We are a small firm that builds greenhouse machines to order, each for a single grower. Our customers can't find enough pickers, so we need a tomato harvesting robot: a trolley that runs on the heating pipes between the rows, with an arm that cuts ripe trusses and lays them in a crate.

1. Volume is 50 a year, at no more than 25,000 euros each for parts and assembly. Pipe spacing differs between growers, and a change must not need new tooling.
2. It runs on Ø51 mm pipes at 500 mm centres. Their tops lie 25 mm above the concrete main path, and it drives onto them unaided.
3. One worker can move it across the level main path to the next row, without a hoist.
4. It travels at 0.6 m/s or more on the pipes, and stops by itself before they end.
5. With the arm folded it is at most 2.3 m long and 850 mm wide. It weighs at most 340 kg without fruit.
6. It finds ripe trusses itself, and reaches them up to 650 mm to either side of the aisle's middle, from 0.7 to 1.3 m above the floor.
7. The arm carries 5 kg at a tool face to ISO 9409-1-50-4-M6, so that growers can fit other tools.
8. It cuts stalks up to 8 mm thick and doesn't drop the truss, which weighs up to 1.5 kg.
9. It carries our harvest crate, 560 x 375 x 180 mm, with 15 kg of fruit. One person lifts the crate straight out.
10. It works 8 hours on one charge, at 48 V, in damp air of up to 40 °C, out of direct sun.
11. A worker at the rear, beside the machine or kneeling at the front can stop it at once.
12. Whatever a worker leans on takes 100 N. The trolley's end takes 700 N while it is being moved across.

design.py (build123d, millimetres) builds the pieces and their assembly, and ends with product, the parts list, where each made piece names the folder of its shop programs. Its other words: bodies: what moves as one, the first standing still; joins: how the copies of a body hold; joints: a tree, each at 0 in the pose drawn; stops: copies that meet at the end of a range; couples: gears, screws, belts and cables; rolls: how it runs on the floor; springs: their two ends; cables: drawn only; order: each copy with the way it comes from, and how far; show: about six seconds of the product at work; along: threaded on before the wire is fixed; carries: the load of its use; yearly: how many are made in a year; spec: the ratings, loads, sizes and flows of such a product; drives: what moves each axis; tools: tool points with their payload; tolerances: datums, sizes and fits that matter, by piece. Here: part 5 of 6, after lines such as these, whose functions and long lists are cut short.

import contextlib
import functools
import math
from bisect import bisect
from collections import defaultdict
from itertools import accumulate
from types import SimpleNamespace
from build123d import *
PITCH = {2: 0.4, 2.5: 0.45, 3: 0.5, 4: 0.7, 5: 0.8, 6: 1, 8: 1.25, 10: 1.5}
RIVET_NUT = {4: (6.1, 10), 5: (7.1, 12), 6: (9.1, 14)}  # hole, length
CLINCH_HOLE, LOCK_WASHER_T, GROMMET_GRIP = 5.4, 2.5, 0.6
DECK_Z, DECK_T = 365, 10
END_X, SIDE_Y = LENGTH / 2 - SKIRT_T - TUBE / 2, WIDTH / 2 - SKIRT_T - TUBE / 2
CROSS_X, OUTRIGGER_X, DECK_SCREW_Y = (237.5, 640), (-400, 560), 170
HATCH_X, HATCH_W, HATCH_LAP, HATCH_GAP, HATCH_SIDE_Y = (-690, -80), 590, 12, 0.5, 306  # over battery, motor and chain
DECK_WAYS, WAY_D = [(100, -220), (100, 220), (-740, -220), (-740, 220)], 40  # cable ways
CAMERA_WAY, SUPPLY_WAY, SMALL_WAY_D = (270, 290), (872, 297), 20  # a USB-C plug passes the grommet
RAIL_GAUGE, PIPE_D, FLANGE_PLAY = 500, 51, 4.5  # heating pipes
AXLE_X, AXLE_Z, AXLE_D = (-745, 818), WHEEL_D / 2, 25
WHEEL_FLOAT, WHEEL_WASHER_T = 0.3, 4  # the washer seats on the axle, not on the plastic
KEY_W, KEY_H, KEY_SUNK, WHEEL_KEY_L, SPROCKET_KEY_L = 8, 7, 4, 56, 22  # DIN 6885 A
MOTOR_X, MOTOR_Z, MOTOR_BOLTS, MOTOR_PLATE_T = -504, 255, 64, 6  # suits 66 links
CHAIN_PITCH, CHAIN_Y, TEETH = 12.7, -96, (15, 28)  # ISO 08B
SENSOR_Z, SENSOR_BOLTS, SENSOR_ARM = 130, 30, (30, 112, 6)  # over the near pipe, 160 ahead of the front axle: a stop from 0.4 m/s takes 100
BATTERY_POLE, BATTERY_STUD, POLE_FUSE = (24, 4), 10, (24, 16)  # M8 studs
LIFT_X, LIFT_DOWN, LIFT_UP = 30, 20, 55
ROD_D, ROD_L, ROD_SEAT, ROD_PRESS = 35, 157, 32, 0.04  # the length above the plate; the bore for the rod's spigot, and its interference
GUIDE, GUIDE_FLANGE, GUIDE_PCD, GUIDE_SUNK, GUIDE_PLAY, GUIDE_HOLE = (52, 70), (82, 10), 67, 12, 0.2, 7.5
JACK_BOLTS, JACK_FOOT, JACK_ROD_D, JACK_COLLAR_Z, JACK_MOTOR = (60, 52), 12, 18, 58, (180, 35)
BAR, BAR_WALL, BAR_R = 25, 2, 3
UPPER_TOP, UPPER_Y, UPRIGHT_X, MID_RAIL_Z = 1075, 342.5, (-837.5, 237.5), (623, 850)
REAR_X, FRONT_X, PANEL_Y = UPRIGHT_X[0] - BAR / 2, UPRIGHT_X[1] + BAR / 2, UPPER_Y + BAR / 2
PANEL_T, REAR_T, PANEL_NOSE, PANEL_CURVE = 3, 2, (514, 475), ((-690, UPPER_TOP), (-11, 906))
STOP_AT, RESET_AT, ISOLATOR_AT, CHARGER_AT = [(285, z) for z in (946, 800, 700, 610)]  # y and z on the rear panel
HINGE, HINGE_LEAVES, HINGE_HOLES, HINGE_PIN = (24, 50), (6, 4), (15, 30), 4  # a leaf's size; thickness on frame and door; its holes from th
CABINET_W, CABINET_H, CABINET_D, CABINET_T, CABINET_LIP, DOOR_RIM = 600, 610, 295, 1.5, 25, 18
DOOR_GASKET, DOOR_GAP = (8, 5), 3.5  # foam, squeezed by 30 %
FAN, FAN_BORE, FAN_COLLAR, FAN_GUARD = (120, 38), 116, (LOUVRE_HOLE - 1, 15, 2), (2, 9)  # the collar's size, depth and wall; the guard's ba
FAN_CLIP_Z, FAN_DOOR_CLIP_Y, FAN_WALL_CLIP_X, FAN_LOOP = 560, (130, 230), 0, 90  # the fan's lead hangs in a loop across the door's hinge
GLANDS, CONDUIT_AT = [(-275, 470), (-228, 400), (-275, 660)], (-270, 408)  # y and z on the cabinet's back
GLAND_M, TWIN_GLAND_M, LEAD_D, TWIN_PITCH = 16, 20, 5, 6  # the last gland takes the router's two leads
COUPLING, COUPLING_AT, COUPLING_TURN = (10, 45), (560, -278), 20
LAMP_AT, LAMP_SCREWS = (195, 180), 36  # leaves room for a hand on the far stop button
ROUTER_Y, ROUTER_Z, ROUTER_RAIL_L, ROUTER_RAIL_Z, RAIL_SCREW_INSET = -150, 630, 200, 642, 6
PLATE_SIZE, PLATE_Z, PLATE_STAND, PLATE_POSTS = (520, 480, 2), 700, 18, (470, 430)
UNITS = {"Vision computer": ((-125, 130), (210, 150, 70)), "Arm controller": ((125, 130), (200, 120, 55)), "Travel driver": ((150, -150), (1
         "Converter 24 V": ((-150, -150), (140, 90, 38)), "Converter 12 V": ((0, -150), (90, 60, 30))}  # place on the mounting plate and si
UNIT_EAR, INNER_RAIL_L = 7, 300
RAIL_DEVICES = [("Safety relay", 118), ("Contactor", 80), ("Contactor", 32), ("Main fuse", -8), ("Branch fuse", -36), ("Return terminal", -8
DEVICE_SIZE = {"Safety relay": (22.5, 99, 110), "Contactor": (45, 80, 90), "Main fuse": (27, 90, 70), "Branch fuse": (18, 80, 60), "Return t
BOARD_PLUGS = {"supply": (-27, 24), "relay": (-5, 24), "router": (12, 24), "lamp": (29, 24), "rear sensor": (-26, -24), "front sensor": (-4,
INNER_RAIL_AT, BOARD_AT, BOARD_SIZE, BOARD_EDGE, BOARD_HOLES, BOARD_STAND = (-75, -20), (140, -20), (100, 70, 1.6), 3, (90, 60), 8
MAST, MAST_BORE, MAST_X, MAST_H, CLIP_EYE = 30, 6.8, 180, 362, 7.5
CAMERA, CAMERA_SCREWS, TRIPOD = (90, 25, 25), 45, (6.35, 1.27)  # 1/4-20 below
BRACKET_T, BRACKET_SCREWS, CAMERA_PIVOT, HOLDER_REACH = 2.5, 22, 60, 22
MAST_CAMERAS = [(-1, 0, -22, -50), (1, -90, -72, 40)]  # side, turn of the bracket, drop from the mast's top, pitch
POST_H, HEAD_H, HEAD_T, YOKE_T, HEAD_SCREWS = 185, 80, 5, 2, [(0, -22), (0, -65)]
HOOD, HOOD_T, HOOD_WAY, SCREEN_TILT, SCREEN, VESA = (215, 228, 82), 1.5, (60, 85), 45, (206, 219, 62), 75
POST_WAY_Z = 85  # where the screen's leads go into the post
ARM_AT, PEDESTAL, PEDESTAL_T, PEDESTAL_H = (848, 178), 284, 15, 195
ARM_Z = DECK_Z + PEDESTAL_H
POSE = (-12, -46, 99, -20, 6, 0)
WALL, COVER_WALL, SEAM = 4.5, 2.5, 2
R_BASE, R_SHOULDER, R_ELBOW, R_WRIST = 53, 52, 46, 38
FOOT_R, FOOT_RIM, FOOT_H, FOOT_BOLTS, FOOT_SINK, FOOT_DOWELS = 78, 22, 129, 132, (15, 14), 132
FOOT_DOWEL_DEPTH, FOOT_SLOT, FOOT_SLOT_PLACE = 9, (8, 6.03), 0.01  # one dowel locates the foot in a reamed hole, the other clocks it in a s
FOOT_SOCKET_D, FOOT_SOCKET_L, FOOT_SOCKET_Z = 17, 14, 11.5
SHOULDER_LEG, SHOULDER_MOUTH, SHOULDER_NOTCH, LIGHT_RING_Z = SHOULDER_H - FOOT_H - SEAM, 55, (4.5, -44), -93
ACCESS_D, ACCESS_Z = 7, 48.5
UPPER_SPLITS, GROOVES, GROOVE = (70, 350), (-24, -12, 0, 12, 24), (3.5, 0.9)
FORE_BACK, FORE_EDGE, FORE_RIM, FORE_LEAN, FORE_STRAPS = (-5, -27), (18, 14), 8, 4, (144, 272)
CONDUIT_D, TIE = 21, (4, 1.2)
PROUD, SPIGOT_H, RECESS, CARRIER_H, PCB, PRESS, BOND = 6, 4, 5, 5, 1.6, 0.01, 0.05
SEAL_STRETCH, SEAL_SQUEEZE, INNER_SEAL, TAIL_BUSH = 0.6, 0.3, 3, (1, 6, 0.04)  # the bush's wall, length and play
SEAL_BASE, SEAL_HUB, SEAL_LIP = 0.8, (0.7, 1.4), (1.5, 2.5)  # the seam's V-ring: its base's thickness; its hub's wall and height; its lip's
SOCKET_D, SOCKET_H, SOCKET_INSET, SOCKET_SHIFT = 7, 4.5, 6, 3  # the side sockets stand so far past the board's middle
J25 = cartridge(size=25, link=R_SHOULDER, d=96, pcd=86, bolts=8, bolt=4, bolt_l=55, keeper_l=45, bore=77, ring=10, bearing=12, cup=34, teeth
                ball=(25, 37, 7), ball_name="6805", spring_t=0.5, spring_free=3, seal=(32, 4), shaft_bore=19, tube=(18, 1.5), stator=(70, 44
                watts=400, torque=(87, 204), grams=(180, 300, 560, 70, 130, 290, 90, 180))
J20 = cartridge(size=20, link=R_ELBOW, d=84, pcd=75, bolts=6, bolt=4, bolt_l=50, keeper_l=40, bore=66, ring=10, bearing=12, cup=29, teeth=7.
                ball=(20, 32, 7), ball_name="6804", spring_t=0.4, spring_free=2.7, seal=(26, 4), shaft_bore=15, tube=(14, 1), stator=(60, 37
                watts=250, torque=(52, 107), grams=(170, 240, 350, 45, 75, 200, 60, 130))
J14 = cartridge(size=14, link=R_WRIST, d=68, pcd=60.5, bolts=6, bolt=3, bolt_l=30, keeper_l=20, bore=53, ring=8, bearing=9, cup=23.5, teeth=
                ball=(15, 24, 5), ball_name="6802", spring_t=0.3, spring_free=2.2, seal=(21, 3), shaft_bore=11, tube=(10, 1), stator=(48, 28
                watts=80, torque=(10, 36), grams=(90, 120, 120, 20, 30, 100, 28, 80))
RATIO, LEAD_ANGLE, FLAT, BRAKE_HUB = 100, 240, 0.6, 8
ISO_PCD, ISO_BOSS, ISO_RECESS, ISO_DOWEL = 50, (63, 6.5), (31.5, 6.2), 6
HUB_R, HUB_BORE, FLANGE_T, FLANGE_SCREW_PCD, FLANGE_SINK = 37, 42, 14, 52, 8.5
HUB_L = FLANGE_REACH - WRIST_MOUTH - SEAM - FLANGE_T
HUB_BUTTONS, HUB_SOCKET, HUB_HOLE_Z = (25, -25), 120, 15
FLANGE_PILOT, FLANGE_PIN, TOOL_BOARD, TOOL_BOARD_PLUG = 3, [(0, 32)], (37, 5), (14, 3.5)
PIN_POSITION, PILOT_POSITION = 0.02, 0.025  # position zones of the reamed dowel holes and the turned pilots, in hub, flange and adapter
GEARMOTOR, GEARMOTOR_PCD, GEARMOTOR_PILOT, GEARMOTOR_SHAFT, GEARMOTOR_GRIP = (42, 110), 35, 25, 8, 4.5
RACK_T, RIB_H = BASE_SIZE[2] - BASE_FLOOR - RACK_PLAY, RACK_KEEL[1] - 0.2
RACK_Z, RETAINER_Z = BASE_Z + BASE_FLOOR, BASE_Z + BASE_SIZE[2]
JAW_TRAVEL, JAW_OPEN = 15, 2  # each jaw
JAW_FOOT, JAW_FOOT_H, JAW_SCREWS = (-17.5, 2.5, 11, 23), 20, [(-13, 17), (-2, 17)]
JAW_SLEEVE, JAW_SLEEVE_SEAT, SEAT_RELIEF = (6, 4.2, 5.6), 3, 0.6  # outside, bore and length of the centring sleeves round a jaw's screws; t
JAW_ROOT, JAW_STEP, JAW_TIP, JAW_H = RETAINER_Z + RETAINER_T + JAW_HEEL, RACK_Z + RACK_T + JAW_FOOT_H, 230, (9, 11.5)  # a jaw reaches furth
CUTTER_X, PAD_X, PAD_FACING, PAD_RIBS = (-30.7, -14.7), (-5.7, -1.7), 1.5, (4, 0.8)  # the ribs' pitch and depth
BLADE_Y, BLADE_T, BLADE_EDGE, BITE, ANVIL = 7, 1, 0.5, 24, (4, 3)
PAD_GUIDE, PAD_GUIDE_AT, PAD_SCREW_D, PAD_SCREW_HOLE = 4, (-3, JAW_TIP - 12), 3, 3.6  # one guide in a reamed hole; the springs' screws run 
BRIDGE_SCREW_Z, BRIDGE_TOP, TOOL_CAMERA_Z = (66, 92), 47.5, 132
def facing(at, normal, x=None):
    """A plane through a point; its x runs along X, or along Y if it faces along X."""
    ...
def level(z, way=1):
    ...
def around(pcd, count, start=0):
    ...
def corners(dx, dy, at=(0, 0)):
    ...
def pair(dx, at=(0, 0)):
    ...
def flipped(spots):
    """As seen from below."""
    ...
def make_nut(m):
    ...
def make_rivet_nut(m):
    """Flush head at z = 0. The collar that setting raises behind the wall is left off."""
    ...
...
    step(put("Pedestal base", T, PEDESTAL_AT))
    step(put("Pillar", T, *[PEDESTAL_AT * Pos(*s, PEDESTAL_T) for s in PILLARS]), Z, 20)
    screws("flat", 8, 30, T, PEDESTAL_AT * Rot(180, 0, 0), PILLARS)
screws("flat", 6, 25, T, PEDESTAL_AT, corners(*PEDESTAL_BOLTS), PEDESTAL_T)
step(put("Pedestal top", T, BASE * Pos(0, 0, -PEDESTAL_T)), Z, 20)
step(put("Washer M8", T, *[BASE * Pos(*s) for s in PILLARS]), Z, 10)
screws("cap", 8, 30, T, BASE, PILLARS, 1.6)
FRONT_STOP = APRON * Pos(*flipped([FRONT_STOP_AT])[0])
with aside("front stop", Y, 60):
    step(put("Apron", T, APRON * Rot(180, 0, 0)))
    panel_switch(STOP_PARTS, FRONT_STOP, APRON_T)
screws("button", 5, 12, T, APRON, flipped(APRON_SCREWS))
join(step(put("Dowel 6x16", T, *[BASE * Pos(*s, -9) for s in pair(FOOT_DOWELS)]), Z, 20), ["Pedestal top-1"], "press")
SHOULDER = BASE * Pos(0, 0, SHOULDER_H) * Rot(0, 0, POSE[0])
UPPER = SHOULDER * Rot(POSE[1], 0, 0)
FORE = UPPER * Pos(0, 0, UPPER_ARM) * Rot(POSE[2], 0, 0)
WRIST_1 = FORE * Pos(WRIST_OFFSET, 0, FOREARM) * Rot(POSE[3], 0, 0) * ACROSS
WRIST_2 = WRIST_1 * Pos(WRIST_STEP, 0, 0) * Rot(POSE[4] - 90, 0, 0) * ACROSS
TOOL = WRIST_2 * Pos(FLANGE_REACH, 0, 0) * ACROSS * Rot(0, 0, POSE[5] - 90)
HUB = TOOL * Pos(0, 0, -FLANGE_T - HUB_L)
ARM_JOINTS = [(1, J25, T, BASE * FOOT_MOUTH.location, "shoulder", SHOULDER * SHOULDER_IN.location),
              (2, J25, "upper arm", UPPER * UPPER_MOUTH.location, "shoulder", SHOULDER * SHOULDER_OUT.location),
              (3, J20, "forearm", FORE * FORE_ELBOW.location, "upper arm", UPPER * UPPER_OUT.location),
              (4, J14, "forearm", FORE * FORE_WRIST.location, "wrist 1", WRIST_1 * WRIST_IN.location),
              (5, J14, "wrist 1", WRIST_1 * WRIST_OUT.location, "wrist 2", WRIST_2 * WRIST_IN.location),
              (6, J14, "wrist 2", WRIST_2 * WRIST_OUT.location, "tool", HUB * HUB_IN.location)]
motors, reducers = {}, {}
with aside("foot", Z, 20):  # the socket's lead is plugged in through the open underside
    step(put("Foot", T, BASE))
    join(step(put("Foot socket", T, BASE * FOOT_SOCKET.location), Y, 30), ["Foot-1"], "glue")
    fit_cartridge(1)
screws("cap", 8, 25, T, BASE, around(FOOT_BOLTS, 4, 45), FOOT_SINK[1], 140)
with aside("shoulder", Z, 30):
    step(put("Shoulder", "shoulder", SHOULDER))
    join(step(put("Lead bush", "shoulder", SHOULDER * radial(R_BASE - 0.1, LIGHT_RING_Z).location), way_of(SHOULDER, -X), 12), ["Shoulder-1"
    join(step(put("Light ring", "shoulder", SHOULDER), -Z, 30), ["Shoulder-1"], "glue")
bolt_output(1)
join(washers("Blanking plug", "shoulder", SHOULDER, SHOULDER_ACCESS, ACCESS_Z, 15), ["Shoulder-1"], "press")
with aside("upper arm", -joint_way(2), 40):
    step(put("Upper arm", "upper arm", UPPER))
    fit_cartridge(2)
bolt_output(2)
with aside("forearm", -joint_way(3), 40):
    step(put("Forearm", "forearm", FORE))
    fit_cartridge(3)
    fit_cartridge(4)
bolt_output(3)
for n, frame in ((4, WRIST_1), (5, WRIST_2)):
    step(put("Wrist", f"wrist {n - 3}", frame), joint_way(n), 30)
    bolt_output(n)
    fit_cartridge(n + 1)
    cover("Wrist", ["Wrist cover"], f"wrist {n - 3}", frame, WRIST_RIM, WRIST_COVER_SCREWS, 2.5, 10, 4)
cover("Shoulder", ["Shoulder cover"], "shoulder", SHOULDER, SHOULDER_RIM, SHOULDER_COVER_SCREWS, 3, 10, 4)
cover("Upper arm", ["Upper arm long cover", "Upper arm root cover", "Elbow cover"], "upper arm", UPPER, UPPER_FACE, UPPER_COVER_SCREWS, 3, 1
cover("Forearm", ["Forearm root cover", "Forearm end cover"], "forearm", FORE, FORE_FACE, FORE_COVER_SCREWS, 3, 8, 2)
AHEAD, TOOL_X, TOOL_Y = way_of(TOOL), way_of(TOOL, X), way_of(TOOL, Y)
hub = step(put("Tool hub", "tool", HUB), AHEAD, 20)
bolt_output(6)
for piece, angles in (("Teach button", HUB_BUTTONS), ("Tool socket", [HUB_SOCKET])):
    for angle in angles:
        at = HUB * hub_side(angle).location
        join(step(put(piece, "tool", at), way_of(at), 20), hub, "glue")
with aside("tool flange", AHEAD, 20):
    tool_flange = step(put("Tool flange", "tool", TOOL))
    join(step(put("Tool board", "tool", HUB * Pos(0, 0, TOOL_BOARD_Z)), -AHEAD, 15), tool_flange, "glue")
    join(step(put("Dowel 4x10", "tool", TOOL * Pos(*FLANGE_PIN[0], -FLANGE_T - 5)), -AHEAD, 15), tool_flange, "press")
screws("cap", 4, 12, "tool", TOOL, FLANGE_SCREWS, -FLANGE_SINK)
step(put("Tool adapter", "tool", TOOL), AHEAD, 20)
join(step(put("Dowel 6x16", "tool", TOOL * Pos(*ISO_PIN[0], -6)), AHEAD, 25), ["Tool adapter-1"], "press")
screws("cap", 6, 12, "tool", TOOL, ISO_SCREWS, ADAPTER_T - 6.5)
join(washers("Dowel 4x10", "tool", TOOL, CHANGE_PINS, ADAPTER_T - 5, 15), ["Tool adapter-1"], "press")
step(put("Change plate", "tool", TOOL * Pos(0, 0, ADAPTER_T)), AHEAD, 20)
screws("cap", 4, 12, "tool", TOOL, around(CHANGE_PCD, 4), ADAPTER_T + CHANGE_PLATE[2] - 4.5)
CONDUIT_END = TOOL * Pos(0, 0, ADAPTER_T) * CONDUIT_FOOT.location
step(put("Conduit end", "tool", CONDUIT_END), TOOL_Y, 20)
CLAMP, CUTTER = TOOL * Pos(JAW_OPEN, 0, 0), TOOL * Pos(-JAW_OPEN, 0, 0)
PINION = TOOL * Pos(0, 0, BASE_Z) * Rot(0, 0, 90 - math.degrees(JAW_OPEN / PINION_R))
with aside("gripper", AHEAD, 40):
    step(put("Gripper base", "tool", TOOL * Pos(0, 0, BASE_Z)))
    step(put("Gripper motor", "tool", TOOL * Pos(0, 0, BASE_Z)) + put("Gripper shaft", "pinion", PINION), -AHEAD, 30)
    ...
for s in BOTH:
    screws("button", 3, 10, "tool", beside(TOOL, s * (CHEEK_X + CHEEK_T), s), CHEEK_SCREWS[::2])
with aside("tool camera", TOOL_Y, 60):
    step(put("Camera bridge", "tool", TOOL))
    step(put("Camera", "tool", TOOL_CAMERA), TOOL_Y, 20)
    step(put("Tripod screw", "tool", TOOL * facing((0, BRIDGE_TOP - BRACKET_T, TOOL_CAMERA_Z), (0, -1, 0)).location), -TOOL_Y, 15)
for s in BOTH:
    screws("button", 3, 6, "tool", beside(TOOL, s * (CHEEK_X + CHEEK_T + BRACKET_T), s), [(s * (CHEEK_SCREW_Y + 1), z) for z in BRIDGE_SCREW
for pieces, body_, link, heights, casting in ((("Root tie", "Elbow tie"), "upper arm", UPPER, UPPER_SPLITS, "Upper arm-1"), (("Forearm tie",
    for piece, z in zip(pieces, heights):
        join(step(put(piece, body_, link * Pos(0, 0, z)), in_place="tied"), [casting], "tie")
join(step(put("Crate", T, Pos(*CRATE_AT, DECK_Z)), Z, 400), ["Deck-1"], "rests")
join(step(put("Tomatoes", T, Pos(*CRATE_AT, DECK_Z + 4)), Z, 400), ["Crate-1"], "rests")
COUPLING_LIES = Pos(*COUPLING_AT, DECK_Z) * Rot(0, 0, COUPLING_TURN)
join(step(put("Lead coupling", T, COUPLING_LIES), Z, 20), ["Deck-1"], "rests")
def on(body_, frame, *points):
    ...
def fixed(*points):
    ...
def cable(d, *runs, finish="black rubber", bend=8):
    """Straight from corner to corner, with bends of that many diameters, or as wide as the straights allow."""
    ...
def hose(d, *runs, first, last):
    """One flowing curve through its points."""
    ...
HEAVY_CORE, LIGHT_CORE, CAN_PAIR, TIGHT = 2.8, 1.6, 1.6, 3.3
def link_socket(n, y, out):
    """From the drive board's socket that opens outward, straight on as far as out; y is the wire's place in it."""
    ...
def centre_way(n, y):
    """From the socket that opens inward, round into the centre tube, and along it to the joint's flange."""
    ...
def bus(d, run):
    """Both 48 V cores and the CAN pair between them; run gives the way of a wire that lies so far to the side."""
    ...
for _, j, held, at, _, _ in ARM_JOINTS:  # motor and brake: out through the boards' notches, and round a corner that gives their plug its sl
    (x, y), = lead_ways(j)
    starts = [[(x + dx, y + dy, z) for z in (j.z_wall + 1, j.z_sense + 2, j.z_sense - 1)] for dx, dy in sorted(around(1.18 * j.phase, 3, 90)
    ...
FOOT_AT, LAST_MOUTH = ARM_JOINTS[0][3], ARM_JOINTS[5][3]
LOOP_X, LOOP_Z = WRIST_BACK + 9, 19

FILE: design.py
for n, link, s in ((4, WRIST_1, -1), (5, WRIST_2, 1)):  # up behind the board, and in a slack loop under the cover into the plug
    bus(LIGHT_CORE, lambda y: centre_way(n, s * y) + on(f"wrist {n - 3}", link, (0, y, -44), (-20, y, -31), (-32, y, -26), (LOOP_X, y, -16), (LOOP_X, y, LOOP_Z - y)) + link_socket(n + 1, y, LOOP_Z - y)[::-1])
bus(LIGHT_CORE, lambda y: centre_way(6, y) + on("tool", LAST_MOUTH, (0, y, SEAM + TOOL_BOARD_Z)))
for angle, d in ((HUB_SOCKET, 3), *((angle, 1.6) for angle in HUB_BUTTONS)):
    cable(d, on("tool", HUB * hub_side(angle).location, (0.4, 0, TOOL_BOARD_PLUG[0] / 2 - HUB_R), (0.4, 0, -10)))
for x, colour in ((-0.65, "red"), (0.65, "black")):  # the light ring's, from two more poles of the J1 board's inner plug
    cable(1.2, on(T, FOOT_AT, (J25.board / 2 - SOCKET_INSET - SOCKET_D / 2, 5, J25.z_socket + x), (x, 5, J25.z_socket + x), (x, 5, J25.z_wall)), on("shoulder", FOOT_AT, (x, 5.5, -5)),
          on("shoulder", SHOULDER, (-5.5, x, -85), (-30, x, -85), (-40, x, LIGHT_RING_Z), (-R_BASE, x, LIGHT_RING_Z)), finish=colour + " rubber", bend=TIGHT)

# ---- The corrugated conduit, and the leads on the tool
hose(CONDUIT_D, fixed((FRONT_X - 8, *CONDUIT_AT), (FRONT_X + 40, *CONDUIT_AT), (435, -254, 398), (580, -244, 406), (684, -218, 426), (707, -135, 444), (698, -20, 474), (695, 56, 536), (699, 108, 588), (734, 140, 616), (772, 142, 652)),
     on("shoulder", SHOULDER, (-52, -46, -78), (-78, -24, -3), (-72, -2, 62), (-16, 1, 103), (32, -24, 70)),
     on("upper arm", UPPER, (92, -66, 2), (*UPPER_CONDUIT[0], UPPER_SPLITS[0]), (112, -66, 215), (*UPPER_CONDUIT[1], UPPER_SPLITS[1]), (149, -72, 417)),
     on("forearm", FORE, (92, 94, 62), (54, 82, 88), (*FORE_CONDUIT[0], FORE_STRAPS[0]), (46, 48, 200), (84, 44, 232), (128, 14, 236)),
     on("wrist 1", FORE, (130, -32, 256), (106, -58, 310)), on("wrist 2", FORE, (76, -50, 385)),
     on("tool", TOOL, (-76, 30, -48), (-58, 90, -66), (-24, 128, -38), (-8, 104, 6)), on("tool", CONDUIT_END, (0, 0, 46), (0, 0, 31)), first=X, last=-TOOL_Y)
TOOL_SOCKET = HUB * hub_side(HUB_SOCKET).location
cable(4, on("tool", TOOL_SOCKET, (0, 0, 2), (0, 0, 32)), on("tool", TOOL, (-80, 10, 10), (-70, -30, 34), (-30, -52, 35), (0, -46, 35), (0, 2 - GEARMOTOR[0] / 2, 35)))
cable(4, on("tool", CONDUIT_END, (0, 0, 38), (0, 0, 22), (-30, 0, 22)), on("tool", TOOL, (-72, 50, 50), (-76, 60, TOOL_CAMERA_Z), (-CAMERA[0] / 2, 60, TOOL_CAMERA_Z)))

# ---- On the trolley
LANE = 135  # the wiring runs this far in front of the mounting plate
LANE_X = FRONT_X - PLATE_STAND - PLATE_SIZE[2] - LANE


def terminal(at, height, du=0, dv=0):
    """From the wiring lane into a terminal on the mounting plate."""
    return on(T, PLATE_FACE, (at[0] + du, at[1] + dv, LANE), (at[0] + du, at[1] + dv, height))


def unit(name, du, dv):
    """du counts in fins."""
    at, (w, h, d) = UNITS[name]
    return terminal(at, d, du * w / 7, dv * h / 2)


def device(k, du, dv):
    name, x = RAIL_DEVICES[k]
    _, across, high = DEVICE_SIZE[name]
    return terminal((INNER_RAIL_AT[0] + x, INNER_RAIL_AT[1]), 0.7 * high, du, dv * 0.4 * across)


def plug(name):
    return terminal(BOARD_AT, BOARD_STAND + BOARD_SIZE[2] - PLATE_SIZE[2] + 7, *BOARD_PLUGS[name])


def through_gland(k, dz=0):
    y, z = GLANDS[k]
    return fixed((FRONT_X + 52, y, z + dz), (FRONT_X + 22, y, z + dz), (LANE_X, y, z + dz))


def up_into_cabinet(k, dx, dy, z):
    x, y = DECK_WAYS[k]
    return fixed((x + dx, y + dy, z), (x + dx, y + dy, DECK_Z + 60))


def saddles(side, dy, dz, *places_x):
    return fixed(*[(x, side * SADDLE_Y + dy, SADDLE_Z + dz) for x in places_x])


def rear_way(side, way, lane):
    """Down through the deck behind the hatch, and into the saddles. way, lane: its place in the grommet and in the bundle."""
    x, y = (a + b for a, b in zip(DECK_WAYS[2 + (side > 0)], way))
    return fixed((x, y, DECK_Z + 75), (x, y, SADDLE_Z + lane[1])) + saddles(side, *lane, x)


def cabinet_way(side, way, lane):
    return saddles(side, *lane, DECK_WAYS[side > 0][0] + way[0]) + up_into_cabinet(side > 0, *way, SADDLE_Z + lane[1])


def behind(spot, dy, out):
    """From a switch on the rear panel."""
    x = REAR_X - REAR_T + SWITCH_DEPTH
    return fixed((x, spot[0] + dy, spot[1]), (x + out, spot[0] + dy, spot[1]))


def from_pack(face, lane):
    """From a terminal of the battery, at the height of a lane in the saddles."""
    x, y, _ = point(PACK * face.location, 0, 0, 0)
    return fixed((x, y, SADDLE_Z + lane[1])) + saddles(1, *lane, x)


def pole_cap(name):
    return battery_pole(name).offset(POLE_FUSE[1])


SAFETY, FIRST, SECOND, FUSE, BRANCH, RETURN = range(6)
RED = "red rubber"
cable(9, behind(ISOLATOR_AT, -5, 80), rear_way(1, (12, 0), (-5, -5.5)), from_pack(pole_cap("plus"), (-5, -5.5))[::-1], finish=RED, bend=4)
cable(9, behind(ISOLATOR_AT, 5, 55), rear_way(1, (-2, 0), (5, -5.5)), cabinet_way(1, (-7, 6), (5, -5.5)), device(FUSE, 0, -1), finish=RED, bend=4)
cable(9, from_pack(pole_cap("minus"), (-5, -5.5)), cabinet_way(1, (5, 8), (-5, -5.5)), device(RETURN, 0, -1))
for d, side, way, lane, end, finish in ((4.5, -5.5, (6, 7), (-8, 4.5), pole_cap("charge"), RED), (4.5, 0, (-1, 13), (-2.5, 2.5), pole_cap("minus"), "black rubber"),
                                        (3, 5.5, (6, 13), (-3.5, 9.5), PILOT, "grey rubber")):  # charging: plus, return and pilot
    cable(d, behind(CHARGER_AT, side, 30), rear_way(1, way, lane), from_pack(end, lane)[::-1], finish=finish, bend=4)
for a, b in ((device(FUSE, -6, 1), device(FIRST, 12, 1)), (device(FIRST, 12, -1), device(SECOND, -12, -1)), (device(SECOND, 14, 1), unit("Arm controller", -2, -0.8)), (device(SECOND, -10, 1), unit("Travel driver", -2, 0.8))):
    cable(7, a[::-1], b, finish=RED)
for a, b in ((device(RETURN, -14, 1), unit("Arm controller", -1, -0.8)), (device(RETURN, 14, -1), unit("Travel driver", -1, 0.8))):
    cable(7, a[::-1], b)
for a, b in ((device(FUSE, 6, 1), device(BRANCH, 0, 1)), (device(BRANCH, 0, -1), unit("Converter 24 V", -2, 0.7))):
    cable(4, a[::-1], b, finish=RED)
cable(4, device(RETURN, -14, -1)[::-1], unit("Converter 24 V", -1, 0.7))
for a, b in ((unit("Converter 24 V", -2, -0.7), unit("Converter 12 V", -2, -0.6)), (unit("Converter 24 V", 2, 0.7), plug("supply")),
             (unit("Converter 12 V", 2, 0.6), unit("Vision computer", 2, -0.8)), (plug("relay"), device(SAFETY, 5, 1)), (plug("signals"), unit("Vision computer", 3, -0.5)), (plug("limits"), unit("Travel driver", -3, -0.5)),
             (device(SAFETY, -5, 1), device(SECOND, 0, 1)), (device(SAFETY, -5, -1), device(FIRST, 0, -1)),
             (unit("Vision computer", 3, 0.5), unit("Arm controller", -3, 0.5)), (unit("Vision computer", 3, 0), unit("Travel driver", -3, 0.4))):
    cable(4, a[::-1], b, finish="grey rubber")
cable(8, on(T, MOTOR_AT, (31, 0, -170), (44, 0, -170)), saddles(-1, 0, -5, OUTRIGGER_X[0] - 26), cabinet_way(-1, (7, -6), (0, -5)), unit("Travel driver", 2, -0.7))
x, z = JACK_MOTOR[0] - 20, JACK_MOTOR[1]
cable(6, on(T, JACK, (x, -30, z), (x, DECK_WAYS[0][1] + 8, z)), up_into_cabinet(0, 8, 8, BRIDGE_Z + z), unit("Travel driver", 1, -0.7))
cable(5, behind(STOP_AT, 0, 30), rear_way(1, (-13, 1), (3, 8)), cabinet_way(1, (-10, -4), (3, 8)), device(SAFETY, 5, -1), finish="grey rubber", bend=4)
coupling_end = lambda e: on(T, COUPLING_LIES, *[(e * (COUPLING[1] / 2 + more), 0, COUPLING[0] / 2) for more in (0, 25)])

cable(LEAD_D, coupling_end(-1), fixed((360, -262, DECK_Z + 3)), through_gland(1), device(SAFETY, 0, 1))
cable(5, coupling_end(1), fixed((698, -212, 402), (724, -120, 432), (711, 0, 466), (708, 100, 505), (760, 150, 520)), on(T, FRONT_STOP, (0, 0, -SWITCH_DEPTH - 50), (0, 0, -SWITCH_DEPTH)))
for s, at in zip(BOTH, ROOF_STOPS):
    cable(5, on(T, at, (0, 0, -SWITCH_DEPTH), (0, 0, -SWITCH_DEPTH - 35), (LANE_X - at.position.X, 0, -SWITCH_DEPTH - 35)), device(SAFETY, 0, -1.15 * s), finish="grey rubber")
cable(4, behind(RESET_AT, 0, 25), rear_way(1, (-6, 11), (8.5, 3)), cabinet_way(1, (-7, -11), (8.5, 3)), device(SAFETY, 0, -1), finish="grey rubber", bend=4)
for e, name, way, first in zip(BOTH, ("rear sensor", "front sensor"), ((-9, 5), (0, 2)), (HATCH_X[0] - 70, CROSS_X[1] + 70)):
    x, y, z = e * (END_X - 35), -RAIL_GAUGE / 2, SENSOR_Z - 20
    cable(4, fixed((e * (END_X - 11), y, z), (x, y, z), (x, y, SADDLE_Z + 4)), saddles(-1, 7, 4, first), cabinet_way(-1, way, (7, 4)), plug(name))
cable(4, fixed((FRONT_X - 8, *CONDUIT_AT), (LANE_X, *CONDUIT_AT)), unit("Vision computer", -3, -0.8))  # the tool camera's, out of the conduit
cable(4, fixed((*LAMP_AT, DECK_Z + CABINET_H), (*LAMP_AT, 945), (LANE_X, LAMP_AT[1], 945)), plug("lamp"))
clipped = lambda body_, clip, *heights: on(body_, clip, *[(h, 0, CLIP_EYE) for h in heights])
cable(LEAD_D, on("cabinet door", FAN_AT, (-FAN[0] / 2, 0, FAN_MID), (-FAN[0] / 2 - 20, 0, FAN_MID)), clipped("cabinet door", DOOR_CLIPS[0], FAN_AT.position.Z - FAN_CLIP_Z, FAN_LOOP / 2),
      clipped("cabinet door", DOOR_CLIPS[1], FAN_LOOP / 2, -FAN_LOOP), clipped(T, WALL_CLIP, -FAN_LOOP, FAN_LOOP / 2), plug("fan"), finish="grey rubber", bend=6)
for d, terminal_at in ((-TWIN_PITCH / 2, plug("router")), (TWIN_PITCH / 2, unit("Vision computer", 1, -0.8))):  # supply and Ethernet, side by side, looped clear of the crate's way
    x, y, z = point(ROUTER_AT, -40, -ROUTER[1] / 2, ROUTER[2] - 8)
    cable(LEAD_D, fixed((x, y, z - d), (x, y + 50 + d, z - d), (x + 7, y + 35 + d, z + 102 + d), (x + 7, y - 90, z + 102 + d)), through_gland(2, d), terminal_at)
x, y = SUPPLY_WAY
cable(10, unit("Arm controller", 2, -0.8)[::-1], cabinet_way(1, (1, -7), (2, -4))[::-1], fixed((x, y, SADDLE_Z - 4), (x, y, DECK_Z + 28), (x, 350, DECK_Z + 68), (ARM_AT[0], 350, ARM_Z + FOOT_SOCKET_Z)),
      on(T, BASE, (0, FOOT_R + 2, FOOT_SOCKET_Z)), bend=4)
for k, (s, spin, drop, _), camera in zip((0, 1), MAST_CAMERAS, MAST_CAMERA_AT):
    slot = Pos(MAST_X, s * (PANEL_Y - MAST / 2), UPPER_TOP) * Rot(0, 0, spin)
    clips, y = FRONT_X + CLIP_EYE, s * UPPER_Y
    out = on(T, slot, (10, 0, MAST_H + drop - 80), (10, 0, 30)) + (on(T, slot, (30, 0, 20), (22, 40, 16)) if s > 0 else [])
    if s < 0:
        down = fixed((clips, y, GLANDS[0][1] + 20), (FRONT_X + 52, y + 12, GLANDS[0][1])) + through_gland(0)
    else:
        down = fixed((clips, y, 520), (*CAMERA_WAY, 420), (*CAMERA_WAY, SADDLE_Z + 6)) + cabinet_way(1, (12, 0), (-5, 6))
    cable(LEAD_D, on(T, camera, (-CAMERA[0] / 2, 0, 12), (-CAMERA[0] / 2 - 24, 0, 12)), out, fixed((clips, y, UPPER_TOP + 16)), down, unit("Vision computer", -1 - k, -0.8))
for d, side, corner, way, lane, entry, end in ((5, 3, 8.5, (6, -6), (0, 9), (-2, -9), unit("Vision computer", 0, -0.8)), (4, -3, 14, (5, 6), (-8, -2), (-1, 11), unit("Converter 12 V", 2, -0.6))):  # the screen's signal and supply
    y, z = HOOD_WAY[1] + side, POST_WAY_Z - POST_H - side
    cable(d, on(T, HOOD_AT, (HOOD_WAY[0], y, HOOD_T), (HOOD_WAY[0], y, -18)), on(T, POST_AT, (HOOD_WAY[0], 70 + side, z), (0, 48 + side, z), (0, 19, z), (0, side - 5, z), (corner, corner, 5 - POST_H), (corner, corner, -POST_H - 60)),
          fixed((UPRIGHT_X[0] + 9 + corner, 9 + corner - UPPER_Y, 500)), rear_way(-1, way, lane), cabinet_way(-1, entry, lane), end)


# ================================================================ Pieces
GREY, WHITE, BLUE, SILVER, BLACK = "#55565c paint", "#f1f1ee paint", "#7f9ce2 paint", "aluminium", "black plastic"
STEEL, SHEET, AL, AL_SHEET, CAST, NYLON = "mild steel S235", "steel DC01", "aluminium 6061-T6", "aluminium 5052-H32", "aluminium A356", "PA12"


def made(names, material, finish):
    return {n: {"folder": n.lower().replace(" ", "_").replace("-", "_"), "material": material, "finish": finish} for n in names.split(", ")}


def bought(name, finish, grams, threads=(), **words):
    return {"bought": name, "finish": finish, "grams": grams, **({"threads": list(threads)} if threads else {}), **words}


def thread(m, plane, spots, depth, male=False, pitch=None):
    return [{"male": male, "d": m, "pitch": pitch or PITCH[m], "from": point(plane.location, *s, 0), "to": point(plane.location, *s, -depth)} for s in spots]


PILLOW, GEARED, CASTER = "pillow block bearing UCP205", "brushless geared motor 48 V 300 W 20:1 with brake and encoder", "swivel caster 75 x 30 polyurethane, 120 kg"
LAMP_UNIT, JAW_MOTOR = "amber signal lamp 24 V 2 W", "brushless planetary geared motor 42 mm, 24 V 40 W 76:1, with encoder and RS-485 driver"
FAN_UNIT = "filter fan 150 x 150, 24 V 5 W, IP54, with its gasket, mat and finger guard; blows in 55 m3/h free, 40 through its outlet filter; ambient -10 to 55 C"
DOOR_HINGE = "die-cast 180 degree hinge 48 x 50, leaves offset 2"
STOP, JACK_UNIT = "emergency stop button 22 mm, two break contacts 24 V 6 A", "self-locking linear actuator 5 kN, stroke 75, brushless 48 V 120 W, with limit switches"
switch_thread = thread(22, level(0), [(0, 0)], SWITCH_BARREL, True, 1.5)
pieces = {
    **made("Lower rail, Outrigger, Side rail, Cross tube, Hatch tube, End cross, End post, Side post, Bearing pad, Motor plate, Battery tray, Band, Skirt, Skirt stay, Skirt tongue, Sensor arm", STEEL, GREY),
    **made("Lift bridge, Lift beam, Lift spine, Spine sleeve, Caster pad", STEEL, GREY),
    **made("Guide rod", "stainless steel 304", "stainless steel"),
    **made("Chain guard, Guard plate", SHEET, GREY),
    **made("Deck, Hatch", AL, GREY),
    **made("Axle", "steel C45", "steel"),
    **made("Rail wheel", "acetal (POM)", "#4a4a50 plastic"),
    **made("Rear upright, Hinge upright, Door post, Front upright, Near top rail, Far top rail, Mid rail, Rear cross, Foot plate, Screen post, Post cap, Screen cheek, Mast bush, Lug", STEEL, WHITE),
    **made("Cabinet shell, Cabinet floor, Cabinet roof, Cabinet sill, Cabinet door, Screen yoke, Screen hood", SHEET, WHITE),
    **made("Top tray", SHEET, "#3a3c38 paint"),
    **made("Mounting plate", "galvanised steel DX51D", "zinc steel"),
    **made("Side panel, Rear panel, Service door", AL_SHEET, WHITE),
    **made("Name plate, Retainer, Pressure plate", "stainless steel 304", "stainless steel"),
    **made("Mast, Anvil", "aluminium 6063-T6", SILVER),
    **made("Camera bracket, Camera holder, Camera bridge, Apron", AL_SHEET, SILVER),
    **made("Lift plate, Pedestal base, Pedestal top, Pillar, Tool hub, Tool flange, Tool adapter, Change plate, Connecting plate, Gripper base, Clamping jaw, Cutting jaw", AL, SILVER),
    **made("Foot", AL, WHITE),
    **made("Shoulder, Upper arm, Forearm, Wrist", CAST, WHITE),
    **made("Shoulder cover, Upper arm root cover, Upper arm long cover, Elbow cover, Forearm root cover, Forearm end cover, Wrist cover", NYLON, BLUE),
    **made("Pinion, Rack slider", "alloy steel 42CrMo4", "steel"),
    **made("Blade", "stainless steel 420", "stainless steel"),
    **made("Pad spring", "stainless steel 304", "stainless steel"),
    **made("Distribution board", "FR4", "green plastic"),
    **fasteners,
    "Nut M4": {"bought": "ISO4032 M4"}, "Lock nut M5": {"bought": "ISO7040 M5"}, "Clinch nut": {"bought": "CLINCH M4"},
    **{f"Washer M{m}": {"bought": f"ISO7089 M{m}"} for m in (6, 8, 10)},
    **{f"Lock washer M{m}": bought(f"wedge lock washer M{m}", "zinc steel", m / 5) for m in (8, 10)},
    **{f"Rivet nut M{m}": bought(f"flush blind rivet nut M{m}", "zinc steel", m - 3, thread(m, level(-m), [(0, 0)], length - m)) for m, (_, length) in RIVET_NUT.items()},
    **{name: bought(f"hexagon spacer M5 x {length:g} with stud", "zinc steel", length / 2, thread(5, level(length), [(0, 0)], 10) + thread(5, level(0), [(0, 0)], stud, True)) for name, (length, stud) in GUARD_POSTS.items()},
    **{name: bought(f"shoulder screw {d} x {PAD_SHOULDER:g}, M{m}", "stainless steel", grams, thread(m, level(0), [(0, 0)], 3.8, True)) for name, d, m, grams in (("Pad screw", PAD_SCREW_D, 2, 1.7), ("Pad guide", PAD_GUIDE, 3, 3.2))},
    "Jaw sleeve": bought(f"hardened centring sleeve {JAW_SLEEVE[0]} mm for a gripper finger on M4 screws", "steel", 0.6),
    "Pad facing": bought("self-adhesive fine-ribbed rubber matting 1.5 mm, food grade", "black rubber", 0.6, material="rubber EPDM"), "Throat pin": {"bought": "ISO2338 3x30", "finish": "stainless steel"},
    **{name + " gasket": bought(f"self-adhesive closed-cell EPDM foam strip 1 mm, round the {name.lower()}'s cover", "black rubber", 0.5, material="foam") for name in ("Shoulder", "Upper arm", "Forearm", "Wrist")},
    "Door gasket": bought("self-adhesive soft closed-cell EPDM foam strip 8 x 5", "black rubber", 14, material="foam"),
    "Hinge frame leaf": bought(DOOR_HINGE, "black paint", 48), "Hinge door leaf": bought(DOOR_HINGE, "black paint", 30),
    **{name + part: bought(f"quarter-turn latch M22 with wing knob and sprung detents, grip {grip:g}", finish, grams, threads) for name, grip in LATCH_GRIPS.items()
       for part, finish, grams, threads in (("", "black paint", 35, switch_thread), (" knob", BLACK, 25, thread(6, LATCH_TAIL, [(0, 0)], 10)), (" cam", "zinc steel", 35, ()))},
    "Louvre": bought("filter louvre 150 x 150, IP54, with its gasket and mat", "#d8d8d2 plastic", 150),
    "Filter fan": bought(FAN_UNIT, "#d8d8d2 plastic", 420), "Fan impeller": bought(FAN_UNIT, BLACK, 80),
    "Tripod screw": bought("button head screw 1/4-20 x 3/8", "stainless steel", 4, thread(TRIPOD[0], level(0), [(0, 0)], 9.5, True, TRIPOD[1])),
    "Lift actuator": bought(JACK_UNIT, "black paint", 3400), "Lift spindle": bought(JACK_UNIT, "steel", 270, thread(10, level(JACK_END, -1), [(0, 0)], 20)),
    "Lift guide": bought(f"flanged plain sliding bush {ROD_D} x {GUIDE[0]} x {GUIDE[1]}, polymer-lined", SILVER, 300, material="aluminium 6061-T6"),
    "Blanking plug": bought(f"silicone blanking plug for a {ACCESS_D} mm hole", "#f1f1ee plastic", 0.3, material="silicone"),
    "Cable saddle": bought("bonded cable saddle 28 mm", BLACK, 5), "Lead bush": bought("silicone grommet sleeve 4 mm", "black rubber", 0.1, material="silicone"),
    "Dowel 6x16": {"bought": "ISO2338 6x16"}, "Dowel 4x10": {"bought": "ISO2338 4x10"}, "Dowel 3x10": {"bought": "ISO2338 3x10"},
    "Plate standoff": {"bought": f"STANDOFF M5x{PLATE_STAND}", "finish": WHITE}, "Board standoff": {"bought": f"STANDOFF M3x{BOARD_STAND}"},
    "Gland": bought(f"split cable gland M{GLAND_M} x 1.5, for a {LEAD_D} mm lead that has its plug on", BLACK, 8, thread(GLAND_M, level(0), [(0, 0)], 8, True, 1.5)),
    "Twin gland": bought(f"split cable gland M{TWIN_GLAND_M} x 1.5, with an insert for two {LEAD_D} mm leads", BLACK, 12, thread(TWIN_GLAND_M, level(0), [(0, 0)], 8, True, 1.5)),
    "Twin gland nut": bought(f"gland lock nut M{TWIN_GLAND_M} x 1.5", BLACK, 2, thread(TWIN_GLAND_M, level(5), [(0, 0)], 5, pitch=1.5)),
    "Gland nut": bought(f"gland lock nut M{GLAND_M} x 1.5", BLACK, 2, thread(GLAND_M, level(5), [(0, 0)], 5, pitch=1.5)),
    "Conduit gland": bought("conduit gland M32 x 1.5", BLACK, 22, thread(32, level(0), [(0, 0)], 8, True, 1.5)),
    "Conduit nut": bought("gland lock nut M32 x 1.5", BLACK, 4, thread(32, level(5), [(0, 0)], 5, pitch=1.5)),
    "Conduit end": bought("conduit end cup with stud M5", BLACK, 14, thread(5, level(0), [(0, 0)], 8, True)),
    "Deck grommet": bought(f"rubber grommet for a {WAY_D} mm hole", "black rubber", 5, material="rubber EPDM"),
    "Small grommet": bought(f"slit rubber grommet for a {SMALL_WAY_D} mm hole", "black rubber", 2.5, material="rubber EPDM"),
    "Post grommet": bought(f"short slit rubber grommet for a {SMALL_WAY_D} mm hole", "black rubber", 1.5, material="rubber EPDM"),
    "Wheel key": bought(f"parallel key DIN 6885 A 8x7x{WHEEL_KEY_L}", "steel", 24), "Sprocket key": bought(f"parallel key DIN 6885 A 8x7x{SPROCKET_KEY_L}", "steel", 9),
    "Wheel washer": bought("heavy washer 9 x 40 x 4", "zinc steel", 37),
    "Pillow block": bought(PILLOW, "#35506e paint", 620), "Pillow insert": bought(PILLOW, "steel", 190, thread(5, INSERT_COLLAR, [(0, 0)], 4.5)),
    "Axle sprocket": bought("sprocket 08B 28 teeth, bore 25, keyed", "steel", 800, thread(6, radial(SPROCKET_HUBS[1][0] / 2, SPROCKET_SCREW_Z), [(0, 0)], 17.5)),
    "Motor sprocket": bought("sprocket 08B 15 teeth, bore 16, keyed", "steel", 260, thread(6, radial(SPROCKET_HUBS[0][0] / 2, SPROCKET_SCREW_Z), [(0, 0)], 13)),
    "Chain": bought("roller chain 08B-1, 66 links", "blackened steel", 600),
    "Travel motor": bought(GEARED, "black paint", 3700, thread(6, level(0), corners(MOTOR_BOLTS, MOTOR_BOLTS), 14)), "Travel shaft": bought(GEARED, "steel", 140),
    "Caster plate": bought(CASTER, "zinc steel", 200), "Caster fork": bought(CASTER, "zinc steel", 230), "Caster wheel": bought(CASTER, "#c9cbc4 plastic", 130),
    "Rail sensor": bought("ultrasonic rail-end sensor 24 V 1 W", BLACK, 30),
    "Battery": bought("lithium iron phosphate battery 48 V 60 Ah with protection circuit, thermistor, charging pole and pilot input", "#2d3f66 paint", 30000, [t for name in POLE_CAPS for t in thread(8, battery_pole(name).offset(BATTERY_STUD), [(0, 0)], BATTERY_STUD, True)]),
    **{piece: bought(f"battery pole fuse 58 V {amps} A, M8, with its cap", "red plastic", 40, thread(8, level(0, -1), [(0, 0)], BATTERY_STUD + 2)) for piece, amps in (("Battery fuse", 60), ("Charge fuse", 25))},
    "Pole cap": bought("insulated battery terminal nut M8, for two ring lugs", BLACK, 15, thread(8, level(0, -1), [(0, 0)], BATTERY_STUD + 2)),
    "Battery pad": bought("self-adhesive bevelled rubber pad 80 x 28 x 4", "black rubber", 10, material="rubber EPDM"),
    "Stop button": bought(STOP, "red plastic", 35, switch_thread), "Stop contacts": bought(STOP, "#b4b4b0 plastic", 25),
    "Reset button": bought("push button 22 mm, one make contact 24 V", "blue plastic", 40, switch_thread),
    "Isolator": bought("battery isolator switch 48 V 100 A", "red plastic", 120, switch_thread),
    "Charging socket": bought("charging socket 58 V 20 A with pilot contact and sprung cap", BLACK, 50, switch_thread),
    "Switch nut": bought("panel nut M22 x 1.5", BLACK, 5, thread(22, level(8), [(0, 0)], 8, pitch=1.5)),
    "Vision computer": bought("fanless vision computer 12 V 60 W, ambient -20 to 60 C", "#303236 paint", 2200), "Arm controller": bought("six-axis arm controller 48 V 30 A, ambient 0 to 55 C", SILVER, 1300),
    "Travel driver": bought("two-channel brushless motor driver 48 V 20 A with brake output, limit inputs, CAN, ambient 0 to 55 C", "#303236 paint", 450),
    "Converter 24 V": bought("DC converter 48 V to 24 V 150 W, ambient -20 to 55 C", SILVER, 500), "Converter 12 V": bought("DC converter 48 V to 12 V 100 W, ambient -20 to 55 C", SILVER, 250),
    **{name: bought(f"top-hat rail EN 60715 35 x 7.5 x {length}", "zinc steel", length / 3) for name, length in (("Top-hat rail", ROUTER_RAIL_L), ("Long top-hat rail", INNER_RAIL_L))},
    "End stop": bought("rail end clamp", BLACK, 20),
    "Safety relay": bought("two-channel safety relay 24 V 2 W, on its rail clip, ambient -10 to 55 C", "yellow plastic", 180), "Contactor": bought("DC contactor 48 V 63 A, coil 24 V 3 W, on its rail clip, ambient -20 to 60 C", "grey plastic", 350),
    "Main fuse": bought("fuse holder with fuse 80 V 50 A, on its rail clip", "grey plastic", 110), "Branch fuse": bought("fuse holder with fuse 80 V 10 A, on its rail clip", "grey plastic", 60),
    "Return terminal": bought("distribution terminal block 80 A, on its rail clip", "blue plastic", 90),
    "Router": bought("industrial radio router 24 V 6 W, on its rail clip", "#b4b4b0 paint", 420, thread(6, facing((ROUTER[0] / 2, 0, 0), (1, 0, 0)), [a[1:] for a in AERIALS], 6, pitch=0.7)),
    **{piece: bought(f"hinged aerial {band} GHz", BLACK, 12, thread(6, level(0), [(0, 0)], 6, True, 0.7)) for piece, band in (("Aerial", 2.4), ("Side aerial", 5))},
    "Lead coupling": bought("screwed plug and socket M8, four poles", "steel", 15),
    "Lamp base": bought(LAMP_UNIT, BLACK, 50, thread(4, level(0, -1), pair(LAMP_SCREWS), 10)), "Lamp dome": bought(LAMP_UNIT, "#f6b868 plastic", 15),
    "Slot nut": bought("double slot nut 8 mm, 2 x M5", "zinc steel", 20, thread(5, level(1.6), pair(BRACKET_SCREWS), 7)),
    "Camera": bought("stereo depth camera USB 3, 5 V 3.5 W", "#3c3e3c paint", 75, thread(3, level(0, -1), pair(CAMERA_SCREWS), 5) + thread(TRIPOD[0], facing((0, -CAMERA[1] / 2, CAMERA[2] / 2), (0, -1, 0)), [(0, 0)], 8, pitch=TRIPOD[1])),
    "Screen": bought("10 inch touch monitor 12 V 10 W", "#26282c plastic", 1300, thread(4, level(0, -1), corners(VESA, VESA), 10)),
    "Star knob": bought("star knob 32 with stud M5 x 8", BLACK, 25, thread(5, level(0), [(0, 0)], 8, True)),
    "Cable clip": bought("self-adhesive cable clip", BLACK, 2),
    "Crate": bought("slotted harvest crate", "#f3ece8 plastic", 1500, material="PP"),
    "Tomatoes": {"bought": "tomatoes", "prop": True, "finish": "#e2402a plastic", "grams": 12000},
    "Foot socket": bought("keyed panel socket 48 V 30 A with bus contacts", BLACK, 25), "Tool socket": bought("keyed tool socket M8, 24 V 4 A", "steel", 4), "Teach button": bought("push button 7 mm 24 V", "grey plastic", 2),
    "Tool board": bought("potted tool I/O board: converter 48 V to 24 V 4 A, CAN to RS-485, two button inputs", "green plastic", 12),
    "Light ring": bought("silicone LED ring 24 V 1 W", "#7a78c8 plastic", 3),
    **{n: bought("cable tie 4 mm, round the " + where, BLACK, 2, material="PA6") for n, where in (("Root tie", "upper arm's root"), ("Elbow tie", "upper arm's end"), ("Forearm tie", "forearm's middle"), ("Wrist tie", "forearm's end"))},
    "Gripper motor": bought(JAW_MOTOR, "black paint", 630, thread(3, level(0), around(GEARMOTOR_PCD, 4, 45), 7)), "Gripper shaft": bought(JAW_MOTOR, "steel", 14),
}

for j in (J25, J20, J14):
    n, g = j.size, j.grams
    reducer, motor = f"long-cup strain wave reducer size {n} {RATIO}:1 with crossed roller output bearing", f"frameless servo motor {j.stator[0]} mm 48 V {j.watts} W"
    brake, encoder = f"spring-applied brake {j.board} mm 24 V 6 W", f"dual magnetic ring encoder {j.board} mm, 19 bit, 5 V"
    pieces.update({
        **made(f"Motor cup {n}, Front plate {n}", AL, SILVER), **made(f"Centre tube {n}", "stainless steel 304", "stainless steel"), **made(f"Rotor shaft {n}", "alloy steel 42CrMo4", "steel"), **made(f"Board carrier {n}", NYLON, BLACK),
        f"Output bearing {n}": bought(reducer, "steel", g[0]), f"Output ring {n}": bought(reducer, "steel", g[1], thread(j.out, level(SEAM + RECESS), output_screws(j), j.bearing - 1)),
        f"Circular spline {n}": bought(reducer, "steel", g[2]), f"Flexspline {n}": bought(reducer, "steel", g[3]), f"Wave generator {n}": bought(reducer, "steel", g[4]),
        f"Stator {n}": bought(motor, "copper", g[5]), f"Rotor {n}": bought(motor, "blackened steel", g[6]),
        f"Brake {n}": bought(brake, "blackened steel", g[7], thread(j.small, level(j.z_sense, -1), flipped(board_screws(j)), 8)), f"Brake disc {n}": bought(brake, "steel", 12),
        f"Ball bearing inner {n}": {"bought": "BEARING " + j.ball_name}, f"Ball bearing outer {n}": {"bought": "BEARING " + j.ball_name},
        f"Shaft seal {n}": bought(f"shaft seal {j.shaft} x {j.seal[0]} x {j.seal[1]}", "black rubber", 1, material="rubber NBR"),
        f"Inner seal {n}": bought(f"shaft seal {j.tube[0]} x {j.tube[0] + 2 * INNER_SEAL} x {INNER_SEAL}", "black rubber", 1, material="rubber NBR"),
        f"Tail bush {n}": bought(f"PTFE-lined plain bush {j.tube[0]} x {j.tube[0] + 2 * TAIL_BUSH[0]} x {TAIL_BUSH[1]}", "brass", 2),
        f"Preload spring {n}": bought(f"single-turn wave spring for preloading a ball bearing of {j.ball[1]} mm, {j.spring_t} thick, free height {j.spring_free}", "blackened steel", {25: 1, 20: 0.8, 14: 0.5}[n], material="spring steel", flexible=True),
        f"Seam seal {n}": bought(f"V-ring lip seal {j.seal_bore:.0f} x {2 * j.link - 1} x {SEAL_LIP[1]}, greased", "black rubber", 2, material="rubber NBR"),
        f"Motor encoder ring {n}": bought(f"magnetic encoder ring, bore {j.shaft}", "blackened steel", 6), f"Output encoder ring {n}": bought(f"magnetic encoder ring, bore {j.tube[0]}", "blackened steel", 8),
        f"Encoder board {n}": bought(encoder, "green plastic", 8), f"Drive board {n}": bought(f"servo drive board 48 V {j.watts} W with brake output, CAN" + (", 10 A fuse to the next joint" if j is J20 else ""), "green plastic", 25),
    })


# ================================================================ Tolerances closer than the shop's usual ones
def located(z, pins, pilot=None):
    """The dowels' holes at a height, and the pilot of that diameter which shares their work."""
    pilots = [{"at": [-pilot / 2, 0, z], "position": PILOT_POSITION}] if pilot else []
    return [{"at": xyz((*spot, z)), "position": PIN_POSITION} for spot in pins] + pilots


tolerances = {
    "Foot": {"features": [{"at": [FOOT_SLOT_AT[0], s * FOOT_SLOT[1] / 2, FOOT_DOWEL_DEPTH / 2], "place": FOOT_SLOT_PLACE} for s in BOTH]},
    "Tool hub": {"features": located(RECESS + 2, output_dowel(J14), J14.spigot) + located(HUB_L - 1, FLANGE_PIN, HUB_BORE)},
    "Tool flange": {"features": located(-FLANGE_T + 1, FLANGE_PIN) + located(-FLANGE_T - 1, [], HUB_BORE) + located(-2, ISO_PIN, ISO_RECESS[0])},
    "Tool adapter": {"features": located(-2, [], ISO_RECESS[0]) + located(2, ISO_PIN)},
}

# ================================================================ Joints
AXES = (("J1", T, "shoulder", 1, 0, 360), ("J2", "shoulder", "upper arm", -1, POSE[1], 180), ("J3", "upper arm", "forearm", 1, POSE[2], 160),
        ("J4", "forearm", "wrist 1", 1, POSE[3], 360), ("J5", "wrist 1", "wrist 2", 1, POSE[4], 360), ("J6", "wrist 2", "tool", 1, POSE[5], 360))
joints, couples, drives = [], [], []
# These are the arm's own ranges. On the trolley its controller keeps it off the deck, the pedestal and itself, and within the conduit's slack


def hinge(name, on, moves, at, axis, **words):
    joints.append({"name": name, "type": "hinge", "on": on, "moves": moves, "at": xyz(at), "axis": xyz(axis), **words})


def slide(name, on, moves, at, axis, span, **words):
    joints.append({"name": name, "type": "slide", "on": on, "moves": moves, "at": xyz(at), "axis": xyz(axis), "range": span, **words})


for (n, j, held, at, _, _), (name, on, moves, sense, posed, limit) in zip(ARM_JOINTS, AXES):
    posed = POSE[0] if n == 1 else posed
    hinge(name, on, moves, at.position, way_of(at) * sense, range=[-limit - posed, limit - posed])
    hinge(name + " rotor", held, f"rotor {n}", at.position, way_of(at) * sense * (1 if held == on else -1))
    couples.append({"follows": name + " rotor", "drive": name, "ratio": -RATIO, "between": reducers[n], "unit": True})
    drives.append({"joint": name, "by": motors[n], "rated": j.torque[0], "peak": j.torque[1], "speed": 100, "brake": True})
hinge("travel", T, "travel shaft", MOTOR_AT.position, Y)
for name, x in zip(("rear axle", "front axle"), AXLE_X):
    hinge(name, T, name, (x, 0, AXLE_Z), Y)
slide("lift", T, C, JACK.position, Z, [-LIFT_DOWN, LIFT_UP])  # going down, the casters raise the trolley off its rail wheels
for n, at in enumerate(CASTERS, 1):
    hinge(f"swivel {n}", C, f"caster fork {n}", at.position, Z)
    hinge(f"caster {n}", f"caster fork {n}", f"caster wheel {n}", point(at, 0, *CASTER_AXLE), X)
CABINET_SWING = 90 + math.degrees((UPPER_Y - BAR / 2 - CABINET_HINGES[0].position.Y - DOOR_GAP - DOOR_RIM) / (DOOR_W + HINGE_LEAVES[1]))  # until its rim meets the far mid rails
for door, pins, way, swing in (("cabinet door", CABINET_HINGES, -Z, CABINET_SWING), ("service door", SERVICE_HINGES, Z, 180)):
    hinge(door, T, door, pins[0].position, way, range=[0, swing], after={name: 90 for name, _, _ in latches[door]}, holds_by="hand")
    for name, at, parts in latches[door]:
        hinge(name, door, name, at.position, way_of(at), range=[0, 90], holds_by=parts)
hinge("fan", "cabinet door", "fan impeller", point(FAN_AT, 0, 0, FAN_MID), X)
PINION_SPAN = [math.degrees(-JAW_OPEN / PINION_R), math.degrees((JAW_TRAVEL - JAW_OPEN) / PINION_R)]
hinge("jaws", "tool", "pinion", PINION.position, -AHEAD, range=PINION_SPAN)
slide("clamp", "tool", "clamping jaw", point(TOOL, 0, JAW_SCREWS[0][1], RACK_Z + RACK_T / 2), TOOL_X, [-JAW_OPEN, JAW_TRAVEL - JAW_OPEN])
slide("cut", "tool", "cutting jaw", point(TOOL, 0, -JAW_SCREWS[0][1], RACK_Z + RACK_T / 2), -TOOL_X, [-JAW_OPEN, JAW_TRAVEL - JAW_OPEN])
slide("pad", "cutting jaw", "pressure plate", point(CUTTER, PAD_X[0], -2, JAW_TIP - BITE / 2), -TOOL_X, [0, PAD_X[0] - CUTTER_X[1]])
couples += [{"follows": "rear axle", "drive": "travel", "between": ["Axle sprocket-1", "Motor sprocket-1"], "belt": "Chain-1"},
            {"follows": "clamp", "drive": "jaws", "ratio": math.radians(PINION_R), "between": ["Rack slider-1", "Pinion-1"]},
            {"follows": "cut", "drive": "jaws", "ratio": math.radians(PINION_R), "between": ["Rack slider-2", "Pinion-1"]}]
drives += [{"joint": "travel", "by": ["Travel motor-1", "Travel shaft-1"], "rated": 17.2, "peak": 43, "speed": 900, "brake": True},
           {"joint": "lift", "by": ["Lift actuator-1", "Lift spindle-1"], "rated": 5000, "peak": 5000, "speed": 6, "brake": True},
           {"joint": "jaws", "by": ["Gripper motor-1", "Gripper shaft-1"], "rated": 5, "peak": 8, "speed": 300}]  # 205 N a jaw and 330 at peak, of which the pad takes 40


def copies(piece, shape):
    return [place * shape for place in places[piece]]


if __name__ == "__main__":
    assembly = Compound(children=[
        *copies("Outrigger", make_outrigger()),  # Outrigger
        *copies("Lower rail", make_lower_rail()),  # Lower rail
        *copies("Bearing pad", make_bearing_pad()),  # Bearing pad
        *copies("Lift bridge", make_lift_bridge()),  # Lift bridge
        *copies("Motor plate", make_motor_plate()),  # Motor plate
        *copies("Battery tray", make_battery_tray()),  # Battery tray
        *copies("End post", make_end_post()),  # End post
        *copies("Sensor arm", make_sensor_arm()),  # Sensor arm
        *copies("End cross", make_end_cross()),  # End cross
        *copies("Side post", make_side_post()),  # Side post
        *copies("Side rail", make_side_rail()),  # Side rail
        *copies("Cross tube", make_cross_tube()),  # Cross tube
        *copies("Hatch tube", make_hatch_tube()),  # Hatch tube
        *copies("Band", make_band()),  # Band
        *copies("Skirt stay", make_skirt_stay()),  # Skirt stay
        *copies("Rivet nut M6", make_rivet_nut(6)),  # Rivet nut M6
        *copies("Rivet nut M5", make_rivet_nut(5)),  # Rivet nut M5
        *copies("Cable saddle", make_cable_saddle()),  # Cable saddle
        *copies("Lift guide", make_lift_guide()),  # Lift guide
        *copies("Lift actuator", make_lift_actuator()),  # Lift actuator
        *copies("Lift spindle", make_lift_spindle()),  # Lift spindle
        *copies("Lift beam", make_lift_beam()),  # Lift beam
        *copies("Lift spine", make_lift_spine()),  # Lift spine
        *copies("Spine sleeve", make_spine_sleeve()),  # Spine sleeve
        *copies("Caster pad", make_caster_pad()),  # Caster pad
        *copies("Lift plate", make_lift_plate()),  # Lift plate
        *copies("Guide rod", make_guide_rod()),  # Guide rod
        *copies("Short guard post", make_hex_post(*GUARD_POSTS["Short guard post"])),  # Short guard post
        *copies("Axle", make_axle()),  # Axle
        *copies("Sprocket key", make_key(SPROCKET_KEY_L)),  # Sprocket key
        *copies("Axle sprocket", make_sprocket(TEETH[1], AXLE_D, (KEY_W, KEY_TOP), SPROCKET_HUBS[1])),  # Axle sprocket
        *copies("Guard plate", make_guard_plate()),  # Guard plate
        *copies("Chain guard", make_chain_guard()),  # Chain guard
        *copies("Pillow insert", make_pillow_insert()),  # Pillow insert
        *copies("Pillow block", make_pillow_block()),  # Pillow block
        *copies("Wheel key", make_key(WHEEL_KEY_L)),  # Wheel key

        *copies("Rail wheel", make_rail_wheel()),  # Rail wheel
        *copies("Wheel washer", make_ring(40, 9, 0, WHEEL_WASHER_T)),  # Wheel washer
        *copies("Lock washer M8", make_ring(13.5, 8.7, 0, LOCK_WASHER_T)),  # Lock washer M8
        *copies("Washer M10", make_ring(20, 10.5, 0, 2)),  # Washer M10
        *copies("Lock washer M10", make_ring(16.6, 10.7, 0, LOCK_WASHER_T)),  # Lock washer M10
        *copies("Travel motor", make_travel_motor()),  # Travel motor
        *copies("Travel shaft", make_travel_shaft()),  # Travel shaft
        *copies("Washer M6", make_ring(12, 6.4, 0, 1.6)),  # Washer M6
        *copies("Motor sprocket", make_sprocket(TEETH[0], 16, (5, 10.3), SPROCKET_HUBS[0])),  # Motor sprocket
        *copies("Chain", make_chain()),  # Chain
        *copies("Long guard post", make_hex_post(*GUARD_POSTS["Long guard post"])),  # Long guard post
        *copies("Rivet nut M4", make_rivet_nut(4)),  # Rivet nut M4
        *copies("Rail sensor", make_rail_sensor()),  # Rail sensor
        *copies("Battery pad", make_battery_pad()),  # Battery pad
        *copies("Skirt", make_skirt()),  # Skirt
        *copies("Skirt tongue", make_skirt_tongue()),  # Skirt tongue
        *copies("Caster plate", make_caster_plate()),  # Caster plate
        *copies("Caster fork", make_caster_fork()),  # Caster fork
        *copies("Caster wheel", make_caster_wheel()),  # Caster wheel
        *copies("Deck", make_deck()),  # Deck
        *copies("Battery", make_battery()),  # Battery
        *copies("Battery fuse", make_pole_fuse()),  # Battery fuse
        *copies("Charge fuse", make_pole_fuse()),  # Charge fuse
        *copies("Pole cap", make_pole_fuse()),  # Pole cap
        *copies("Hatch", make_hatch()),  # Hatch
        *copies("Cabinet shell", make_cabinet_shell()),  # Cabinet shell
        *copies("Cabinet sill", make_cabinet_sill()),  # Cabinet sill
        *copies("Plate standoff", make_ring(STANDOFF_D[5], 5, 0, PLATE_STAND)),  # Plate standoff
        *copies("Clinch nut", make_clinch_nut()),  # Clinch nut
        *copies("Cabinet floor", make_cabinet_floor()),  # Cabinet floor
        *copies("Cabinet roof", make_cabinet_roof()),  # Cabinet roof
        *copies("Lamp base", make_lamp_base()),  # Lamp base
        *copies("Lamp dome", make_lamp_dome()),  # Lamp dome
        *copies("Gland", make_gland(GLAND_M, LEAD_D + 0.2)),  # Gland
        *copies("Twin gland", make_gland(TWIN_GLAND_M, LEAD_D + 0.2, around(TWIN_PITCH, 2, 90))),  # Twin gland
        *copies("Twin gland nut", make_gland_nut(TWIN_GLAND_M)),  # Twin gland nut
        *copies("Gland nut", make_gland_nut(GLAND_M)),  # Gland nut
        *copies("Conduit gland", make_gland(32, CONDUIT_D + 0.5)),  # Conduit gland
        *copies("Conduit nut", make_gland_nut(32)),  # Conduit nut
        *copies("Deck grommet", make_grommet(WAY_D, DECK_T + 2)),  # Deck grommet
        *copies("Small grommet", make_grommet(SMALL_WAY_D, DECK_T + 2)),  # Small grommet
        *copies("Top-hat rail", make_din_rail(ROUTER_RAIL_L)),  # Top-hat rail
        *copies("Nut M4", make_nut(4)),  # Nut M4
        *copies("Router", make_router()),  # Router
        *copies("End stop", make_rail_device(*DEVICE_SIZE["End stop"])),  # End stop
        *copies("Foot plate", make_foot_plate()),  # Foot plate
        *copies("Rear upright", make_rear_upright()),  # Rear upright
        *copies("Hinge upright", make_hinge_upright()),  # Hinge upright
        *copies("Door post", make_door_post()),  # Door post
        *copies("Front upright", make_front_upright()),  # Front upright
        *copies("Mid rail", make_mid_rail()),  # Mid rail
        *copies("Near top rail", make_top_rail(-1)),  # Near top rail
        *copies("Mast bush", make_mast_bush()),  # Mast bush
        *copies("Far top rail", make_top_rail(1)),  # Far top rail
        *copies("Rear cross", make_rear_cross()),  # Rear cross
